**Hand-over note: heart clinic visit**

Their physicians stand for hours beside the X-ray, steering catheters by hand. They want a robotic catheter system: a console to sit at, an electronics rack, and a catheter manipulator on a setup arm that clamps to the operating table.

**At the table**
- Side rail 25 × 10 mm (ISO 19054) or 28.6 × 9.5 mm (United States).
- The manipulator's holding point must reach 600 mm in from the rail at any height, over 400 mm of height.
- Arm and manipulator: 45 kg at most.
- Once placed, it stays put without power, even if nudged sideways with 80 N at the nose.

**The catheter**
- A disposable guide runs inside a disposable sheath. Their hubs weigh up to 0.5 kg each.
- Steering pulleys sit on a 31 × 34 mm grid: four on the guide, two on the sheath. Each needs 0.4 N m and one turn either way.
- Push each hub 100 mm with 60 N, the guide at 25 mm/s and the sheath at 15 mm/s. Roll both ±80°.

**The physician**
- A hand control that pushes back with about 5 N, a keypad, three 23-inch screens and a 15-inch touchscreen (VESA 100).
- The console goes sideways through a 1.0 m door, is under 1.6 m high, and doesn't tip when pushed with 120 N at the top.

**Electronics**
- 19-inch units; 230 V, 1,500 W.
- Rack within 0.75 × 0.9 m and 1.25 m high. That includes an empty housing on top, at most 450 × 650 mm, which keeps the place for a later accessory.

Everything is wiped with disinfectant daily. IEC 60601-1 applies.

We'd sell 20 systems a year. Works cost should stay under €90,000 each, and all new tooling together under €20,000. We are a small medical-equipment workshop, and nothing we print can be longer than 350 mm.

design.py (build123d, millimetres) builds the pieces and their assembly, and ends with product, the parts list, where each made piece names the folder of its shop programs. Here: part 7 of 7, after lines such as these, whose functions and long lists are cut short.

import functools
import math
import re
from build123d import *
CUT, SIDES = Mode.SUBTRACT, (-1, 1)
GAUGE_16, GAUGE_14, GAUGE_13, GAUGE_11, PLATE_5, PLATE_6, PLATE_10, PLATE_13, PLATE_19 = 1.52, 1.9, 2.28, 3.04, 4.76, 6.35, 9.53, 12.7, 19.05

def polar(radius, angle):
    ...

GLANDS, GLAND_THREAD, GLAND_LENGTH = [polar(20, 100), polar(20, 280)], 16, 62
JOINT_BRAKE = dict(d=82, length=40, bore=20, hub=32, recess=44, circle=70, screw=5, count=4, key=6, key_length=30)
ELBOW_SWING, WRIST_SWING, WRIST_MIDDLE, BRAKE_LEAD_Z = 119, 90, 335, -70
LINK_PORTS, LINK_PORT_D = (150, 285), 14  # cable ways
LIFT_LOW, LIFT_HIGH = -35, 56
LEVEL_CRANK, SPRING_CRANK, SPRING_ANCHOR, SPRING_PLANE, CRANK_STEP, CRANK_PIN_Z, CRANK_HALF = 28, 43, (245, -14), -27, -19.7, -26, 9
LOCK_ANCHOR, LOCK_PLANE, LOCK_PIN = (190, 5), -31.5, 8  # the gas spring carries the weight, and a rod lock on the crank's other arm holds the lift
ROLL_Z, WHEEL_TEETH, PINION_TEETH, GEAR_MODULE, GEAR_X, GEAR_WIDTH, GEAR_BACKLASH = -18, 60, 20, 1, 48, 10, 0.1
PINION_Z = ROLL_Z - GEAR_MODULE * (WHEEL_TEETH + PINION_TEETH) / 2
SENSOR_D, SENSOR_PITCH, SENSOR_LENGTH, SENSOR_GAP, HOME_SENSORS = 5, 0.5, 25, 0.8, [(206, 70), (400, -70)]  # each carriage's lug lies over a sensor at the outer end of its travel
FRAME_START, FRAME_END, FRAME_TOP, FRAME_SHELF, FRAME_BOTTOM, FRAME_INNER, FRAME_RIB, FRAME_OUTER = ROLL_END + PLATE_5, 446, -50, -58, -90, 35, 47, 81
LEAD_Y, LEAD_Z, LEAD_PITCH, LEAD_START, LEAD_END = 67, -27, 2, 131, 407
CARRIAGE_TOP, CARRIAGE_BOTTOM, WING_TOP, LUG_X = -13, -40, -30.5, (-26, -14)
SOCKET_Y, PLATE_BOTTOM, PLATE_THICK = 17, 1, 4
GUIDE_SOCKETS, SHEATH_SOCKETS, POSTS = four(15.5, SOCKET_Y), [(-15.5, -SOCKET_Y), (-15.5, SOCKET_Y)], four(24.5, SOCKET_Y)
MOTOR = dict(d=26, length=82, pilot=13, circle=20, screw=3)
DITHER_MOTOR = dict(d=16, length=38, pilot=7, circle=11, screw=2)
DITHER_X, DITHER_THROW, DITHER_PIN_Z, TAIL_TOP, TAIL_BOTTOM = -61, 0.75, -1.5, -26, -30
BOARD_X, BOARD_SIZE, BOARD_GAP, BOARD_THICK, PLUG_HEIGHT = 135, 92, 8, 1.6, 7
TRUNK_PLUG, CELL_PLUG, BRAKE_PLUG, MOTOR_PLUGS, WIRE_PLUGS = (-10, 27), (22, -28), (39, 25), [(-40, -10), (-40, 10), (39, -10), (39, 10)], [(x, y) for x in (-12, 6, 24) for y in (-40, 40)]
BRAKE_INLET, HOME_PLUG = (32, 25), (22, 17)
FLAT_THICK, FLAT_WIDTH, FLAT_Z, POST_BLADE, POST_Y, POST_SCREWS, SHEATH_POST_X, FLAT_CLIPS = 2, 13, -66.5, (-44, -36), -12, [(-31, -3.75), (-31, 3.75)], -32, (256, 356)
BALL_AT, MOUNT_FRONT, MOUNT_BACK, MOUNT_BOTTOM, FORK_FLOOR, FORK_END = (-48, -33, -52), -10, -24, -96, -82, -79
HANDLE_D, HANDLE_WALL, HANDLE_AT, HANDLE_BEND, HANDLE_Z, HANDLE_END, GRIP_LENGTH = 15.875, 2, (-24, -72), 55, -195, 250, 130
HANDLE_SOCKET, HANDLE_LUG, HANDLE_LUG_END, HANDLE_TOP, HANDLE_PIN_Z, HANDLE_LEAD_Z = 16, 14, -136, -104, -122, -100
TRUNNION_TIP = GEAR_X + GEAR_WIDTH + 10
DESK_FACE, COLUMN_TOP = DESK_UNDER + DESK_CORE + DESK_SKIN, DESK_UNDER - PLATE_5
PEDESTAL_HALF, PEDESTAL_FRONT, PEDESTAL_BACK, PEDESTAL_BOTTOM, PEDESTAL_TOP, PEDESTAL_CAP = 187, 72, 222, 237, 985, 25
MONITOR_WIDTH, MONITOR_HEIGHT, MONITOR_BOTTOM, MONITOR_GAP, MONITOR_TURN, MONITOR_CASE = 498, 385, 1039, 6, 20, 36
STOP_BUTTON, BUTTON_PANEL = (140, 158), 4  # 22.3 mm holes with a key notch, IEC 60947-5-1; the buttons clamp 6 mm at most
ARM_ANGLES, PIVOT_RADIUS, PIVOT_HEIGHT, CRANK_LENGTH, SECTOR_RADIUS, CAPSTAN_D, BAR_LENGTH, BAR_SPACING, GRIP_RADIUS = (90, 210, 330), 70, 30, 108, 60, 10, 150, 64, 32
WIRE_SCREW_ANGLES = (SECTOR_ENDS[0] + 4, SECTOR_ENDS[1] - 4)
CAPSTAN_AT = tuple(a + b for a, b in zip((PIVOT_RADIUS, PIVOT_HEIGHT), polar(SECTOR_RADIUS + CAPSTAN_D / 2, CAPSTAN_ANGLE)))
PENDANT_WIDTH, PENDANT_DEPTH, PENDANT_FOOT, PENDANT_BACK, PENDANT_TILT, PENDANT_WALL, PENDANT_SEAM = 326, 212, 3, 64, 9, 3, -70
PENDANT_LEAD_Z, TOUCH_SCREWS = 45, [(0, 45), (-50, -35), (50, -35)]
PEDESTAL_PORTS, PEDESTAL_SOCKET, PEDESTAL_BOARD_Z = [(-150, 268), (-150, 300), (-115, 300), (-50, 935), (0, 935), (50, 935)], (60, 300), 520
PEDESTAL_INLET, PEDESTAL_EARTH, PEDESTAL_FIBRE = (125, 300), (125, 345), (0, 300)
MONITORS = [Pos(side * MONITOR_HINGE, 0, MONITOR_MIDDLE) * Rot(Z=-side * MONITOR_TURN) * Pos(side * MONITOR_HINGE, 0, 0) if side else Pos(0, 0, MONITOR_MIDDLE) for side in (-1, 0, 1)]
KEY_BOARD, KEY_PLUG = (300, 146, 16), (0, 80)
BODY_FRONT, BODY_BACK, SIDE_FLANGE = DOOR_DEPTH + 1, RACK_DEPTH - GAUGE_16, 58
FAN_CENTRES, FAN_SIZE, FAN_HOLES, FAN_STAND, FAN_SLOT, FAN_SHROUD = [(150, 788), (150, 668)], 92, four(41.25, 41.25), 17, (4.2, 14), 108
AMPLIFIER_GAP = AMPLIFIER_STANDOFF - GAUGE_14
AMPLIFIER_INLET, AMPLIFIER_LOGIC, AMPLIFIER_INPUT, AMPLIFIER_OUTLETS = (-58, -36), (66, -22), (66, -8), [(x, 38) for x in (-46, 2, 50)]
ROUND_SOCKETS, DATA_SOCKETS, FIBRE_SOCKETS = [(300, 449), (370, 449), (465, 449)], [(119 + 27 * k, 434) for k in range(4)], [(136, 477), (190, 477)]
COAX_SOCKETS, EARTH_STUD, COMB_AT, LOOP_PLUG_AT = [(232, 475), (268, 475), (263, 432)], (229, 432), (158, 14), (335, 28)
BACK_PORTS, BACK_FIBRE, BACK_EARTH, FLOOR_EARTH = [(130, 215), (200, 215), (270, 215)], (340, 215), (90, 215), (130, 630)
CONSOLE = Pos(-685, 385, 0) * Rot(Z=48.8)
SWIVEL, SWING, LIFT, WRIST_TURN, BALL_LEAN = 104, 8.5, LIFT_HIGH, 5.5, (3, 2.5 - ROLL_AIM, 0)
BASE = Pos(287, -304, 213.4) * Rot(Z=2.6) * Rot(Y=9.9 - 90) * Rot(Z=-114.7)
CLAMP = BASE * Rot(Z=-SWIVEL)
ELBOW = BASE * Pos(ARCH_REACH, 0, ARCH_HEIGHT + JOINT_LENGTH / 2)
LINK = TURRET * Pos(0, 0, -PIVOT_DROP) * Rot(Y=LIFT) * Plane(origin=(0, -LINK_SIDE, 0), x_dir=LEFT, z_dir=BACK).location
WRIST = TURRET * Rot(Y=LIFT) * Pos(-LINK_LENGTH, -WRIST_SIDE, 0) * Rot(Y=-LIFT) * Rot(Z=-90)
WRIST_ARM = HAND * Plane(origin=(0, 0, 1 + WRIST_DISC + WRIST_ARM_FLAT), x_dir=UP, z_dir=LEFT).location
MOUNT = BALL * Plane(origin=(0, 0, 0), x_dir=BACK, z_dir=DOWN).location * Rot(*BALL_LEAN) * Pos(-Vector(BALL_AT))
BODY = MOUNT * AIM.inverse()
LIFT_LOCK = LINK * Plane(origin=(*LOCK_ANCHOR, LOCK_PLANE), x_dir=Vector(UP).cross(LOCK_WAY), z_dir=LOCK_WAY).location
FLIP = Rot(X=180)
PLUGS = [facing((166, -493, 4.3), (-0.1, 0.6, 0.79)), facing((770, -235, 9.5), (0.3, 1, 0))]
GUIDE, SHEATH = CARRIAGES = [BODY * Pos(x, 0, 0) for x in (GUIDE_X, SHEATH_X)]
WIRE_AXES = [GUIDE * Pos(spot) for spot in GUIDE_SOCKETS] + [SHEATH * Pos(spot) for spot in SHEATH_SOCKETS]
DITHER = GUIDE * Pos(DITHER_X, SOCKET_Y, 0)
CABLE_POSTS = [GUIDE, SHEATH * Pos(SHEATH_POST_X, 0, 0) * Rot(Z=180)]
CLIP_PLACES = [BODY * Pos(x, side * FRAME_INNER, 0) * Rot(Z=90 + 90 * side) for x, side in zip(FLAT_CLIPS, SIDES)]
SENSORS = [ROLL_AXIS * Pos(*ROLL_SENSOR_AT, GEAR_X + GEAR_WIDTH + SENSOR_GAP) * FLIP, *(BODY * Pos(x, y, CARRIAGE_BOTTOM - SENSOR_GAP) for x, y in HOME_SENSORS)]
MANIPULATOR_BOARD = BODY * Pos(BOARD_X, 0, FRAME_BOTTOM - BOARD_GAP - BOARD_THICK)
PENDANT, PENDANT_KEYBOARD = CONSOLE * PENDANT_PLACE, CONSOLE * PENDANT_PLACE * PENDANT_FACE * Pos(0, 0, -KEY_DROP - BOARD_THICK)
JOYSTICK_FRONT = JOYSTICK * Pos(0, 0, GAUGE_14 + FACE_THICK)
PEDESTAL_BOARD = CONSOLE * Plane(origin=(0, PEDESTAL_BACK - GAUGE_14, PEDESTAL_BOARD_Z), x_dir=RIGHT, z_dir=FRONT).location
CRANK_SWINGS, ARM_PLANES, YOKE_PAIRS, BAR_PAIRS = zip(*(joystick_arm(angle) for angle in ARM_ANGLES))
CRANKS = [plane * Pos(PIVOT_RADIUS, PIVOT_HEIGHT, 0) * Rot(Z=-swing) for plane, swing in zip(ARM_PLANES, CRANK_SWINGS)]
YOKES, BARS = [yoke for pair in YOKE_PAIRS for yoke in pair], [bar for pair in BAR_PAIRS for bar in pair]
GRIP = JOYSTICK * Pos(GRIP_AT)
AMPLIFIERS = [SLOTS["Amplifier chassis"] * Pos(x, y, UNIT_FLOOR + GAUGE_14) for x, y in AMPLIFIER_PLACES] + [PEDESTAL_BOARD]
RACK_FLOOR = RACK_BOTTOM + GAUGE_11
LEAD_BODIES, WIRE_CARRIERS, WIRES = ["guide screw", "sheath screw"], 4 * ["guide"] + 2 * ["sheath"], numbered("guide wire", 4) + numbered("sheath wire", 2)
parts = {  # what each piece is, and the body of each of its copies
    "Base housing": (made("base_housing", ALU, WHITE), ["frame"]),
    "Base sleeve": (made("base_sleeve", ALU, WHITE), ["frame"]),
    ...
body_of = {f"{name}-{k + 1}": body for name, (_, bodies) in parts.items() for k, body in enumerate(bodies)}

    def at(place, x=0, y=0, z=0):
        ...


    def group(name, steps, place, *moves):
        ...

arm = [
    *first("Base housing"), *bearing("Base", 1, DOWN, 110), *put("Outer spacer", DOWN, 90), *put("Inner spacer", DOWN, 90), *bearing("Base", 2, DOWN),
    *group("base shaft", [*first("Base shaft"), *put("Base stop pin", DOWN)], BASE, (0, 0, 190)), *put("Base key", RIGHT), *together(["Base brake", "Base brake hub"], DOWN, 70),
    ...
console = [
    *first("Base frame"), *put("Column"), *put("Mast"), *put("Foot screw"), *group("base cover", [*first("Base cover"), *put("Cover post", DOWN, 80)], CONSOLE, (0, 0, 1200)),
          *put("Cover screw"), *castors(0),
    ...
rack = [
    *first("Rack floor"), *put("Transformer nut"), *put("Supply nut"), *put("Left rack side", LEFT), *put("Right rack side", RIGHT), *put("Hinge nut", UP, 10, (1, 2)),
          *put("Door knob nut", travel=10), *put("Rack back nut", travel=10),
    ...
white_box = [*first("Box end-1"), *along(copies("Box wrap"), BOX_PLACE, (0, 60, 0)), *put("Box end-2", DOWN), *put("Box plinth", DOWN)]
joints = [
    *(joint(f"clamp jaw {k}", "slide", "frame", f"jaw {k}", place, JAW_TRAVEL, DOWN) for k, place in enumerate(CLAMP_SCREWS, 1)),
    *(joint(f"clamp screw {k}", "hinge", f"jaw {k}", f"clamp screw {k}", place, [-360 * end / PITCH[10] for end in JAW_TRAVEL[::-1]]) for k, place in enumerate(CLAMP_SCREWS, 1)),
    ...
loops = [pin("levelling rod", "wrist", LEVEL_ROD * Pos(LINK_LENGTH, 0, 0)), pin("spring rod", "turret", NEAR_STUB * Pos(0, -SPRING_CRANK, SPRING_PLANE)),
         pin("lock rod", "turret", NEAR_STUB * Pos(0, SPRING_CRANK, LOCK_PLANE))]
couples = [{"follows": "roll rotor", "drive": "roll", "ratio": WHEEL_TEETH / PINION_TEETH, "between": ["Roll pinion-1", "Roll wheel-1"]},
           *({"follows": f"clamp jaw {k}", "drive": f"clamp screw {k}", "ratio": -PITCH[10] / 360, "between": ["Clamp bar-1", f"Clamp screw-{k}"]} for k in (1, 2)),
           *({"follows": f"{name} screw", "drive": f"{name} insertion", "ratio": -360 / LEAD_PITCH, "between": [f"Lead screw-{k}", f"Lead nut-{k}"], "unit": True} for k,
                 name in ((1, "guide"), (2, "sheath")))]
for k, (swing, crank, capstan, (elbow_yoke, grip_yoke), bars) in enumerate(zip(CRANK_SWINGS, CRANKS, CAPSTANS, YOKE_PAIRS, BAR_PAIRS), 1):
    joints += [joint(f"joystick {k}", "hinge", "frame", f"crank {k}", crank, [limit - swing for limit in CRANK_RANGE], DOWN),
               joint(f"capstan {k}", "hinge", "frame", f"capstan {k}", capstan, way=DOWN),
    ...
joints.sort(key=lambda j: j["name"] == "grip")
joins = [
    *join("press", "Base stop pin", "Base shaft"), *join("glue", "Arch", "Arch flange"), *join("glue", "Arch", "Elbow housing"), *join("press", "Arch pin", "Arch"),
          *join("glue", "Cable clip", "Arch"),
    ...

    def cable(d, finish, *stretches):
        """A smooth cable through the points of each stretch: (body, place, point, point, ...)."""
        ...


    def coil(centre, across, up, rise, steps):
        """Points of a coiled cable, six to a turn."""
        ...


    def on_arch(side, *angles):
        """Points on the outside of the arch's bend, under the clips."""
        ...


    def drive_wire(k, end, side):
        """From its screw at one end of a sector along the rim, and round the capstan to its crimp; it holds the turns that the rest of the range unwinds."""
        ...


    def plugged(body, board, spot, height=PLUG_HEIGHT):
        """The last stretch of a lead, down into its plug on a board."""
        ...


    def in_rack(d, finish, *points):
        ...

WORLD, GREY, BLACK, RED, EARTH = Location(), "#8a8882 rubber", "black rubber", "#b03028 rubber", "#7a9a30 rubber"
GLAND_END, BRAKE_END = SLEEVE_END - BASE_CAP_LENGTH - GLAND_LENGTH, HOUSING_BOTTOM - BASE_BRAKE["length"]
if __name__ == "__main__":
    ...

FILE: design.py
    RIB_Y, FLAT_RADIUS = FRAME_INNER - FLAT_THICK / 2 - 0.1, (FRAME_INNER - FLAT_THICK / 2 - 0.1 + POST_Y) / 2
    UNDER_BOARD, HINGE_LOOP = MANIPULATOR_BOARD * FLIP * Pos(0, 0, -BOARD_THICK), [(500, 100, 400), (552, 66, 345), (540, 80, 285), (490, 120, 258)]

    def flat_cable(k):
        """From the post of the guide (0) or the sheath (1), round its rolling bend to the clip."""
        post, bend = CABLE_POSTS[k], POST_BLADE[0] - 1
        turn_points = [(bend + x, POST_Y - FLAT_RADIUS + y, FLAT_Z) for x, y in (polar(FLAT_RADIUS, a) for a in range(90, 271, 30))]
        return cable(FLAT_THICK, "#d9d5cc rubber", (CARRIERS[k], post, (POST_BLADE[1], POST_Y, FLAT_Z), (POST_BLADE[0] + 2, POST_Y, FLAT_Z)), ("manipulator", post, *turn_points, (bend + 6, -RIB_Y, FLAT_Z)),
                     ("manipulator", CLIP_PLACES[k], *((x, FRAME_INNER - RIB_Y, FLAT_Z) for x in (-10, 8))))

    def to_post(k, *points):
        """The last stretch of a lead on a carriage, to where it joins the flat cable."""
        return CARRIERS[k], CABLE_POSTS[k], *points, (POST_BLADE[1] + 4, POST_Y + 4, FLAT_Z - 6), (POST_BLADE[1], POST_Y, FLAT_Z)

    def from_clip(k, z):
        """The first stretch of a lead that leaves the flat cable and runs back along the rib."""
        x, y = FLAT_CLIPS[k], SIDES[k] * RIB_Y
        return "manipulator", BODY, *([(x + 8, y, FLAT_Z), (x + 17, y, (FLAT_Z + z) / 2), (x + 8, y, z)] if k == 0 else [(x - 8, y, FLAT_Z), (x - 24, y, z)]), (230, y, z), (198, y, z)

    CARRIERS = ("guide", "sheath")
    # Mains, 230 V 10 A: inlet and breaker, isolation transformer, battery backup, power button, fuse box; from there to the computers, the video unit, both supplies and the console's outlet.
    # The console's own inlet feeds its three monitors, the touchscreen and the video receiver. Rack floor, back, door and pedestal each have an earth stud.
    # Motor rail, 24 V 20 A: motor supply, safety relay, then four amplifier boards in the rack and, through the console's socket on three poles each way, one in the pedestal; each board has a 10 A fuse.
    # Each of a board's three bridges measures its current and has a limit that the controller sets: 2 A for the roll, insertion and wire motors, 0.3 A for the dither motor, 3 A for the joystick motors.
    # Boards 1 to 4 drive the manipulator's ten motors and its roll brake; one bridge is spare. They reach it through the left round socket, whose 30 poles are 20 for the motors, 2 for the brake,
    # 2 for logic, 2 for the bus and 4 for the grip. The manipulator's board counts the encoders, reads the load cells and the three home sensors, and reports over the bus.
    # Logic rail, 24 V 10 A, which no stop cuts: brake supply, fuse box (1 A for each board and each line that leaves the rack, 2 A for the fans, 4 A for the brakes). So the encoders keep count.
    # After power-up, roll and insertion home on their sensors, the wires on their pretension current, and the joystick on its stop pins.
    # The grip's two channels only signal the safety relay, which opens the three brakes and the lift lock (3 A in all) through the right round socket, and never while the motor rail is on or a stop is pressed.
    # The stop button's two contacts reach the relay through the console's socket, and the middle round socket takes the loop of a second stop at the table. A stop cuts motors and brakes, and all brakes close.
    # Pictures and USB go from the video unit to the console's receiver by fibre. The door's data sockets lead to the computers, its fibre and coaxial sockets to the video unit.
    # Each cable is one line for all its cores; branches, splices and the units' own plugs are left out
    cables = [
        cable(9, GREY, ("frame", PLUGS[0], (0, 0, 134), (0, 0, 150)), ("frame", WORLD, *coil((98, -338, 68), (58, 0, 0), (14, 64, 60), (0, 13, 0), range(1, 19)), (165, -262, 125), (130, -255, 205)),
              ("arch", BASE, *on_arch(-1, 36, 46, 60, 74, 88)), ("link", WORLD, (-135, -620, 172), (-205, -745, 150), (-330, -765, 105)),
              ("hand", WORLD, (-445, -700, 110), (-484, -610, 135), (-455, -560, 150), (-420, -555, 110)),
              ("hand", WRIST_ARM, (0, 0, -52), (0, 0, -30), (0, 0, 0), (0, 0, 62), (0, -4, 76), (0, -16, 89), (0, -34, 104)),
              ("mount", MOUNT, (-103, -38, 18), (-106, -38, -18), (-106, -30, -37), (-105, -11, -45), (-101, 8, -38), (-88, 19, -26), (-68, 15, -19), (-48, 3, ROLL_Z), (MOUNT_BACK - 4, 0, ROLL_Z),
               (MOUNT_FRONT, 0, ROLL_Z), (TRUNNION_TIP + 4, 0, ROLL_Z)),
              ("manipulator", BODY, (100, 10, -20), (120, 24, -48)), plugged("manipulator", MANIPULATOR_BOARD, TRUNK_PLUG, 11)),
        cable(9, GREY, ("frame", CLAMP, (*GLANDS[1], BRAKE_END), (*GLANDS[1], GLAND_END + 10), (*GLANDS[1], GLAND_END)),
              ("frame", WORLD, (680, -235, 140), (640, -195, 85), (540, -250, 70), (425, -290, 66), (300, -285, 92), (215, -250, 122), (160, -235, 185)),
              ("arch", BASE, *on_arch(1, 34, 46, 60, 74, 88)), ("link", WORLD, (-125, -590, 165), (-185, -570, 215), (-200, -480, 235), (-165, -405, 190)),
              ("link", LINK, (LINK_PORTS[0], -110, SPRING_PLANE), (LINK_PORTS[0], -75, SPRING_PLANE), (LINK_PORTS[0], -58, SPRING_PLANE), (LINK_PORTS[0], -42, SPRING_PLANE))),
        cable(9, GREY, ("frame", CLAMP, (*GLANDS[0], BRAKE_END), (*GLANDS[0], GLAND_END + 10), (*GLANDS[0], GLAND_END)),
              ("frame", WORLD, (715, -290, 128), (775, -240, 80), *coil((678, -215, 34), (102, 0, 0), (0, 58, 0), (0, 0, -10), range(1, 17)), (760, -300, 5), (850, -240, 5), (870, -110, 5),
                    (835, -62, 9)),
              ("frame", PLUGS[1], (0, 0, 150), (0, 0, 134))),
        cable(4, GREY, ("arch", ELBOW, (0, -JOINT_BRAKE["d"] / 2, BRAKE_LEAD_Z), (0, -52, BRAKE_LEAD_Z), (-20, -63, BRAKE_LEAD_Z), (-75, -48, -52), (-96, -24, -2)), ("arch", BASE, *on_arch(1, 90))),
        cable(4, GREY, ("wrist", WRIST, (0, -JOINT_BRAKE["d"] / 2, BRAKE_LEAD_Z), (0, -56, BRAKE_LEAD_Z), (-4, -92, BRAKE_LEAD_Z - 8), (-26, -112, BRAKE_LEAD_Z - 48)),
              ("link", LINK, (LINK_PORTS[1], -130, -62), (LINK_PORTS[1], -100, -30), (LINK_PORTS[1], -62, SPRING_PLANE), (LINK_PORTS[1], -36, SPRING_PLANE))),
        cable(3, GREY, ("link", LINK, (LINK_PORTS[0], -42, SPRING_PLANE), (LINK_PORTS[0] + 8, -41, -35), (181, -36, -39), (215, -36, -38), (255, -33, -32), (LINK_PORTS[1], -32, SPRING_PLANE))),
        cable(3, GREY, ("link", LINK, (LINK_PORTS[1], -36, SPRING_PLANE), (LINK_PORTS[1] - 3, -20, -29), (270, 8, -32), (235, 22, -32), (198, 25, LOCK_PLANE)), ("lock tube", LIFT_LOCK, (-18, 0, 6), (-18, 0, 15))),
        cable(3, GREY, ("mount", MOUNT, (HANDLE_END - 10, HANDLE_AT[1], HANDLE_Z), (60, HANDLE_AT[1], HANDLE_Z),
                        *((HANDLE_AT[0] + HANDLE_BEND + x, HANDLE_AT[1], HANDLE_Z + HANDLE_BEND + z) for x, z in (polar(HANDLE_BEND, a) for a in (270, 240, 210))),
                        (HANDLE_AT[0], HANDLE_AT[1] + 4.2, -138), (HANDLE_AT[0], HANDLE_AT[1] + 4.2, HANDLE_PIN_Z), (HANDLE_AT[0], HANDLE_AT[1] + 1, -109), (HANDLE_AT[0] - 3, HANDLE_AT[1], -102.5),
                        (HANDLE_AT[0] - 9, HANDLE_AT[1], HANDLE_LEAD_Z), (-60, -66, HANDLE_LEAD_Z), (-88, -50, -96), (-103, -28, -72), (-105, -11, -45))),
        cable(3, BLACK, ("manipulator", MOUNT, (FRAME_START + MOTOR["length"] - 5, -11, PINION_Z - 5), (153, -17, -72)), ("manipulator", BODY, (164, -14, -79)), plugged("manipulator", MANIPULATOR_BOARD, MOTOR_PLUGS[2])),
        cable(2, BLACK, ("manipulator", MOUNT, (FRAME_START + MOTOR["length"] - 5, 11, PINION_Z - 5), (151, 18, -76)), ("manipulator", BODY, (162, 26, -78)), plugged("manipulator", MANIPULATOR_BOARD, BRAKE_PLUG)),
        cable(2, BLACK, ("manipulator", BODY, (120, 24, -48), (132, 30, -62), (152, 30, -76)), plugged("manipulator", MANIPULATOR_BOARD, BRAKE_INLET)),
        *(cable(3, BLACK, ("manipulator", BODY, (20, side * LEAD_Y, LEAD_Z - 13), (24, side * LEAD_Y, -56), (60, side * 64, -82), (104, side * 54, -94), (108, side * 46, -94),
              (108, side * 34, -94), (106, side * 24, -82), (99, side * 14, -76)),
                plugged("manipulator", MANIPULATOR_BOARD, plug)) for side, plug in zip(SIDES, MOTOR_PLUGS)),
        cable(2, BLACK, ("manipulator", SENSORS[0], (0, 0, -SENSOR_LENGTH), (0, 0, -SENSOR_LENGTH - 6)), ("manipulator", BODY, (112, 24, -16), (136, 20, -50), (146, 19, -74)), plugged("manipulator", MANIPULATOR_BOARD, HOME_PLUG)),
        *(cable(2, BLACK, ("manipulator", sensor, (0, 0, -SENSOR_LENGTH), (0, 0, -SENSOR_LENGTH - 4)),
                ("manipulator", BODY, (x - 8, side * 63, -78), (x - 24, side * 54, -82), *[(along, -53, -83) for along in (350, 280, 200) if side < 0], (164, side * 51, -92), (158, side * 44, -94), (158, side * 34, -93), (157, side * 26, -80)),
                plugged("manipulator", MANIPULATOR_BOARD, HOME_PLUG)) for sensor, (x, _), side in zip(SENSORS[1:], HOME_SENSORS, (1, -1))),
        flat_cable(0), flat_cable(1),

        *(cable(2.5, BLACK, (carrier, axis, (0, -math.copysign(12, y), CARRIAGE_BOTTOM - MOTOR["length"] + 5), (0, -math.copysign(16, y), -108)), to_post(CARRIERS.index(carrier), (-31, 0, -96)))
          for carrier, axis, (_, y) in zip(WIRE_CARRIERS, WIRE_AXES, GUIDE_SOCKETS + SHEATH_SOCKETS)),
        cable(2.5, BLACK, ("guide", DITHER, (0, 0, TAIL_BOTTOM - DITHER_MOTOR["length"]), (3, -2, -76), (16, -10, -80)), to_post(0)),
        *(cable(2, BLACK, ("dither slide", GUIDE, (-63, side * 9, 7), (-71, side * SOCKET_Y, 5), (-74, side * SOCKET_Y, -8)), ("guide", GUIDE, (-72, side * 12 - 4, -20), (-58, -2, -30)), to_post(0, (-46, -2, -56), (-38, -2, -72)))
          for side in SIDES),
        *(cable(2, BLACK, from_clip(k, -78 - 2.5 * (n % 4)), ("manipulator", BODY, (187, SIDES[k] * 32, -98), (184, SIDES[k] * 30, -116), (BOARD_X + plug[0] + 14, (plug[1] + SIDES[k] * 30) / 2, -123)),
                plugged("manipulator", UNDER_BOARD, (plug[0], -plug[1]))) for n, (k, plug) in enumerate(zip((0, 0, 0, 0, 1, 1), (WIRE_PLUGS[i] for i in (0, 2, 4, 1, 3, 5))))),
        *(cable(2, BLACK, from_clip(0, -79), ("manipulator", BODY, (BOARD_X + plug[0] + 10, (plug[1] - RIB_Y) / 2, -79)), plugged("manipulator", MANIPULATOR_BOARD, plug)) for plug in (MOTOR_PLUGS[3], CELL_PLUG)),
        *(drive_wire(k, end, side) for k in range(3) for end, side in zip(WIRE_SCREW_ANGLES, (1, -1))),
        cable(1.5, BLACK, ("grip", GRIP, (0, 7, 12), (-8, 22, 18), (-20, 44, 12)), ("bar 1", BARS[0], *((x, 0, PLATE_5 + 2) for x in (120, 105, 45, 30))),
              ("crank 1", CRANKS[0], (0, CRANK_LENGTH + 24, -24), (24, CRANK_LENGTH + 2, -10), (32, 66, -5), (34, 40, -5)), ("frame", ARM_PLANES[0], (104, 58, -18), (122, 30, -18), (122, 12, -10), (122, -20, -10), (110, -80, -30)),
              ("frame", PEDESTAL_BOARD, (AMPLIFIER_INPUT[0], 110, 55), (AMPLIFIER_INPUT[0], AMPLIFIER_INPUT[1] + 12, 48)), plugged("frame", PEDESTAL_BOARD * Pos(0, 0, AMPLIFIER_GAP), AMPLIFIER_INPUT)),
        *(cable(9, BLACK, ("frame", CONSOLE, (x + 10, 90, DESK_FACE + 10), (x + 4, 135, DESK_FACE + 8), (x, 166, 735), (x, 175, 570), (x + 35, 200, z + 130), (x + 130, 250, z + 5),
              (port - 45, 290, z - 4), (port, 255, z), (port, PEDESTAL_BACK, z), (port, 195, z), *end))
          for x, (port, z), end in zip((-458, -434), PEDESTAL_PORTS, ([(-110, 165, 268), (85, 160, 268), (PEDESTAL_INLET[0], 196, PEDESTAL_INLET[1])], [(-145, 155, 330), (-128, 155, 372), (-125, 190, 380)]))),
        cable(6, GREY, ("frame", PENDANT_KEYBOARD, (KEY_PLUG[0], KEY_PLUG[1] + 7, -3.2)), ("frame", PENDANT, (0, PENDANT_DEPTH / 2 - 5, PENDANT_LEAD_Z),
              (0, PENDANT_DEPTH / 2 + 4, PENDANT_LEAD_Z), (8, 128, 32), (30, 150, 8)), ("frame", CONSOLE, (-275, -100, DESK_FACE + 4), (-275, 60, DESK_FACE + 4), (-310, 150, DESK_FACE + 4),
                    (-385, 185, 720), (-410, 200, 520), (-350, 240, 350), (-210, 290, 305),
              (PEDESTAL_PORTS[2][0], 262, 300), (PEDESTAL_PORTS[2][0], PEDESTAL_BACK, 300), (PEDESTAL_PORTS[2][0], 200, 300), (-70, 180, 320), (20, 180, 320),
                    (PEDESTAL_SOCKET[0], 196, PEDESTAL_SOCKET[1]))),
        *(cable(d, BLACK, ("frame", CONSOLE * monitor * Pos(3 * dx, 0, 0), (0, MONITOR_CASE + 20, -132), (0, MONITOR_CASE + 26, -165)),
              ("frame", CONSOLE * Pos(dx, 0, 0), *way, (x, 258, 975), (x, 246, z), (x, PEDESTAL_BACK, z), (x, 214, z), (x, 190, 880)), ("frame", CONSOLE, (x + 40 + 2 * dx, 150, 600), *end))
          for monitor, (x, z), way in zip(MONITORS, PEDESTAL_PORTS[3:], ([(-420, 110, 1040), (-280, 225, 1030)], [(0, 130, 1045), (0, 220, 1035)], [(420, 110, 1040), (280, 225, 1030)]))
          for d, dx, end in ((8, -3.3, [(x - 40, 150, 445), (x - 40, 190, 415)]), (6, 4, [(PEDESTAL_INLET[0] - 10, 160, 380), (PEDESTAL_INLET[0], 196, PEDESTAL_INLET[1])]))),
        *(cable(d, finish, ("frame", CONSOLE, (x, 190, 372), (x, 168, 362), ((x + plug[0]) / 2, 158, 335), (plug[0], 172, plug[1] + 4), (plug[0], y, plug[1])))
          for d, finish, x, plug, y in ((3, "#d8862c rubber", -20, PEDESTAL_FIBRE, 200), (6, BLACK, 25, PEDESTAL_INLET, 196))),
        cable(4, BLACK, ("frame", CONSOLE * MONITORS[2], (70, 64, -130), (78, 64, -209), (92, 64, -258), (131, 64, -278), (173, 64, -253), (186, 64, -210), (160, 64, -130))),
        *(cable(4, BLACK, ("frame", plane, (CAPSTAN_AT[0], CAPSTAN_AT[1] - 14, -70), (CAPSTAN_AT[0], -75, -70)), ("frame", PEDESTAL_BOARD, (x, 110, 55), (x, y + 12, 48)),
              plugged("frame", PEDESTAL_BOARD * Pos(0, 0, AMPLIFIER_GAP), (x, y)))
          for plane, (x, y) in zip(ARM_PLANES, (AMPLIFIER_OUTLETS[k] for k in (2, 0, 1)))),
        *(cable(4, RED, ("frame", JOYSTICK_FRONT, (x, STOP_BUTTON[1], -34), (x, STOP_BUTTON[1], -50), (x, 130, -110), (x, 60, -118), (x, -280, -118), (x, -350, -100)),
              ("frame", CONSOLE, (PEDESTAL_SOCKET[0], 165, 340), (PEDESTAL_SOCKET[0], 196, PEDESTAL_SOCKET[1]))) for x in (-STOP_BUTTON[0], STOP_BUTTON[0])),
        *(cable(d, BLACK, ("frame", CONSOLE, (PEDESTAL_SOCKET[0], 196, PEDESTAL_SOCKET[1]), (PEDESTAL_SOCKET[0], 175, 325)), ("frame", PEDESTAL_BOARD, (plug[0] / 4 + 40, -150, 55), (plug[0], plug[1] - 19, 55)),
                plugged("frame", PEDESTAL_BOARD * Pos(0, 0, AMPLIFIER_GAP), plug, height)) for d, plug, height in ((6, AMPLIFIER_INLET, 11), (3, AMPLIFIER_LOGIC, PLUG_HEIGHT))),
        in_rack(9, BLACK, (130, 724, 215), (133, 690, 210), (170, 625, 195), (228, 578, 190)),
        in_rack(9, BLACK, (300, 610, 200), (300, 660, 220), (300, 675, 290), (300, 650, 325), (300, 620, 330)),
        in_rack(9, BLACK, (460, 620, 330), (462, 665, 315), (475, 672, 250), (495, 610, 170), (535, 480, 148), (549, 140, 158), (549, 60, 161), (549, 34, 161)),
        in_rack(9, BLACK, (545, 34, 166), (540, 70, 170), (500, 102, 178), (420, 105, 188), (388, 128, 192), (385, 162, 192)),
        in_rack(7, BLACK, (350, 338, 200), (362, 385, 192), (412, 480, 172), (400, 620, 175), (290, 685, 205), (270, 724, 215)),
        *(in_rack(7, BLACK, (x / 3 + 235, 338, 205), (x / 3 + 245, 385, 225), (x, 480, 270), (x, 630, 274), (x, 672, 330), (x, 672, (340 + z) / 2), (x, 655, z - 8), (x, y, z))
          for x, y, z in ((380, 440, 534), (410, 620, 640), (440, 620, 820))),
        *(in_rack(7, BLACK, (start, 338, 170), (start, 362, 168), ((start + end) / 2, 388, 164), (end, 362, 160), (end, 338, 160)) for start, end in ((325, 135), (390, 465))),
        in_rack(2.5, EARTH, (126, 724, 210), (120, 690, 190), (128, 645, 160), (*FLOOR_EARTH, RACK_FLOOR + 9)),
        in_rack(2.5, EARTH, (126, 724, 210), (112, 706, 212), (94, 716, 215), (BACK_EARTH[0], BODY_BACK - 9, BACK_EARTH[1])),
        in_rack(2.5, EARTH, (229, 76, 432), (245, 92, 405), (480, 84, 392), (560, 50, 350), (545, 84, 230), (520, 125, 160), (521, 250, 158), (512, 375, 158), (330, 405, 150),
              (165, 410, 155), (135, 560, 160), (*FLOOR_EARTH, RACK_FLOOR + 9)),
        cable(2.5, EARTH, ("frame", CONSOLE, (PEDESTAL_INLET[0] + 5, 196, PEDESTAL_INLET[1] + 5), (PEDESTAL_INLET[0] + 7, 184, 322), (PEDESTAL_EARTH[0], 196, PEDESTAL_EARTH[1] - 2),
              (PEDESTAL_EARTH[0], PEDESTAL_BACK - 11, PEDESTAL_EARTH[1]))),
        *(in_rack(6, RED, (start, 162, 165), (start, 145, 165), ((start + end) / 2, 120, 168), (end, 145, 172), (end, 162, 172)) for start, end in ((160, 215), (440, 385), (330, 275))),
        in_rack(9, RED, (245, 162, 200), (255, 115, 215), (290, 92, 300), (300, 95, 385), (300, 125, 423), (300, 150, 423), (300, 165, 425)),
        in_rack(4, RED, (345, 162, 205), (338, 120, 220), (312, 96, 300), (306, 98, 385), (305, 125, 426), (305, 150, 426), (305, 165, 428)),
        *(cable(d, RED, ("frame", WORLD, (300, 165, 425)), ("frame", board, (plug[0] + 14, plug[1] - 8, 46)), plugged("frame", board * Pos(0, 0, AMPLIFIER_GAP), plug, height))
          for board in AMPLIFIERS[:4] for d, plug, height in ((5, AMPLIFIER_INLET, 11), (3, AMPLIFIER_LOGIC, PLUG_HEIGHT))),
        *(in_rack(9, GREY, (300, 88, 449), (312, 108, 456), (360, 116, z + 60), (505, 108, z + 60), (550, 75, z + 10), (520, 104, z - 30), (port + 70, 108, z - 25), (port, 118, 418),
              (port, 150, 423), (port, 165, 425)) for port, z in ((200, 425), (400, 412))),
        *(cable(4, GREY, ("frame", WORLD, (at(board)[0], 165, 425)), ("frame", board, (x, y - 20, 44)), plugged("frame", board * Pos(0, 0, AMPLIFIER_GAP), (x, y))) for board,
              (x, y) in [(b, spot) for b in AMPLIFIERS[:4] for spot in AMPLIFIER_OUTLETS][:11]),
        *(in_rack(d, GREY, (x, 88, z), (x + 12, 102, z - 14), *HINGE_LOOP[:3], (480, 100, 235), (end + 40, 108, 215), (end, 135, 208), (end, 162, 208))
          for (x, z), d, end in zip(ROUND_SOCKETS, (4, 5, 7), (210, 228, 280))),
        *(in_rack(d, finish, (x, y, z), (x + 10, y + 12, z - 6), (x + 60, 102, 412), *HINGE_LOOP, (488, 400, 266), (488, 635, 274), (end[0] + 20, 685, 340), (end[0], 685, end[2] - 70), (end[0], 655, end[2]), end)
          for spots, y, d, finish, ends in ((DATA_SOCKETS, 86, 5, "#6f8fb5 rubber", [(200 + 30 * k, 620, 620 + 180 * (k > 1)) for k in range(4)]),
                                            (FIBRE_SOCKETS, 84, 3, "#d8862c rubber", [(200 + 20 * k, 440, 534) for k in range(2)]), (COAX_SOCKETS, 76, 4, BLACK, [(250 + 20 * k, 440, 534) for k in range(3)]))
          for (x, z), end in zip(spots, ends)),
        in_rack(8, BLACK, (150, 620, 790), (150, 665, 770), (150, 680, 640), (150, 660, 548), (150, 600, 534), (150, 440, 534)),
        in_rack(3, "#d8862c rubber", (340, 440, 534), (340, 630, 530), (340, 680, 470), (340, 690, 260), (340, 705, 220), (BACK_FIBRE[0], 728, BACK_FIBRE[1])),
        cable(7, GREY, ("frame", WORLD, (320, 620, 610), (320, 660, 590), (320, 660, 500), (335, 520, 460), (340, 370, 445)),
              plugged("frame", AMPLIFIERS[3] * Pos(0, 0, AMPLIFIER_GAP), AMPLIFIER_INLET, 11)),
        in_rack(6, GREY, (200, 724, 215), (200, 695, 225), (160, 675, 400), (110, 668, 560), (110, 655, 620), (110, 620, 630)),
        *(in_rack(d, RED, (205, 724, 210), (215, 690, 200), (165, 620, 170), (165, 440, 180), (x, 385, 190), (x, 338, 195)) for d, x in ((6, 245), (3, 312))),
        *(in_rack(3, BLACK, (x + 46, 30, z - 40), (x + 62, 40, z - 70), (300, 60, 590), (530, 55, 560), (566, 42, 430), (556, 76, 290), (470, 110, 215), (372, 135, 210), (365, 162, 210)) for x, z in FAN_CENTRES),
        in_rack(3, "#6f8fb5 rubber", (263, 46, 432), (266, 30, 420), (285, 14, 378), (325, 6, 385), (338, -8, 360), (312, -8, 338), (290, -8, 362), (320, -12, 385), (352, -10, 340),
              (405, -8, 245), (418, -8, 140))]

    product = {
        "name": "Robotic catheter system: console, electronics rack, and catheter manipulator on its setup arm",
        "yearly": 20,
        "pieces": {name: what for name, (what, _) in parts.items()},
        "bodies": {body: [copy for copy in body_of if body_of[copy] == body] for body in dict.fromkeys(body_of.values())},
        "joins": joins,
        "joints": joints,
        "stops": [{"joint": "lift", "at": end - LIFT, "between": ["Elbow crank-1", "Link-1"]} for end in (LIFT_LOW, LIFT_HIGH)],
        "loops": loops,
        "couples": couples,
        "followers": [{"joint": "dither stroke", "between": ["Dither slide-1", "Eccentric-1"], "pushed": True}],  # the crank pin runs in the slide's slot
        "cables": cables,
        "drives": [
            {"joint": "roll", "by": ["Roll motor-1", "Roll motor shaft-1"], "rated": 5, "peak": 8, "speed": 30, "brake": True},
            *({"joint": f"{name} insertion", "by": [f"Insertion motor-{k}", f"Insertion motor shaft-{k}"], "rated": 70, "peak": 140, "speed": speed} for k, name,
                  speed in ((1, "guide", 30), (2, "sheath", 20))),
            *({"joint": wire, "by": [f"Wire motor-{k}", f"Wire motor shaft-{k}"], "rated": 0.45, "peak": 0.9, "speed": 900} for k, wire in enumerate(WIRES, 1)),
            {"joint": "dither", "by": ["Dither motor-1", "Dither motor shaft-1"], "rated": 0.04, "peak": 0.08, "speed": 1440},
            *({"joint": f"joystick {k}", "by": [f"Joystick motor-{k}", f"Joystick motor shaft-{k}"], "rated": 0.7, "peak": 1.4, "speed": 400} for k in (1, 2, 3))],
        "tools": [{"on": "Guide plate-1", "at": at(GUIDE, z=PLATE_BOTTOM + PLATE_THICK), "payload_kg": 0.5},
              {"on": "Sheath plate-1", "at": at(SHEATH, z=PLATE_BOTTOM + PLATE_THICK), "payload_kg": 0.5}],
        "order": [*arm, *group("console", console, Location(), (-300, 300, 0)), *group("rack", rack, Location(), (0, 300, 0)), *group("white box", white_box, Location(), (0, 0, 60))],
        "show": [
            {"move": {"swivel": 16, "swing": -9, "lift": -16, "wrist": -16, "sheath insertion": -60}, "seconds": 1.5},
            {"move": {"joystick 1": 20, "joystick 2": -22, "joystick 3": -18, "sheath insertion": 0, "guide insertion": 70, "dither": 720}, "seconds": 1.5},
            {"move": {"joystick 1": 34, "joystick 2": -40, "joystick 3": -10, "roll": 30, "guide insertion": 110, "guide wire 1": 200, "guide wire 3": -200, "sheath wire 1": 150,
                  "sheath wire 2": -150, "dither": 1440}, "seconds": 1.5},
            {"move": {"joystick 1": 14, "joystick 2": -14, "joystick 3": -30, "roll": -10, "guide insertion": 20, "guide wire 1": 0, "guide wire 3": 0, "guide wire 2": 200,
                  "guide wire 4": -200, "dither": 2160}, "seconds": 1.5}],
        "spec": {"grams": 289000,
                 "volts": 230, "watts": 1500, "mates": [["Monitor beam-1", "VESA 100"]]},
    }
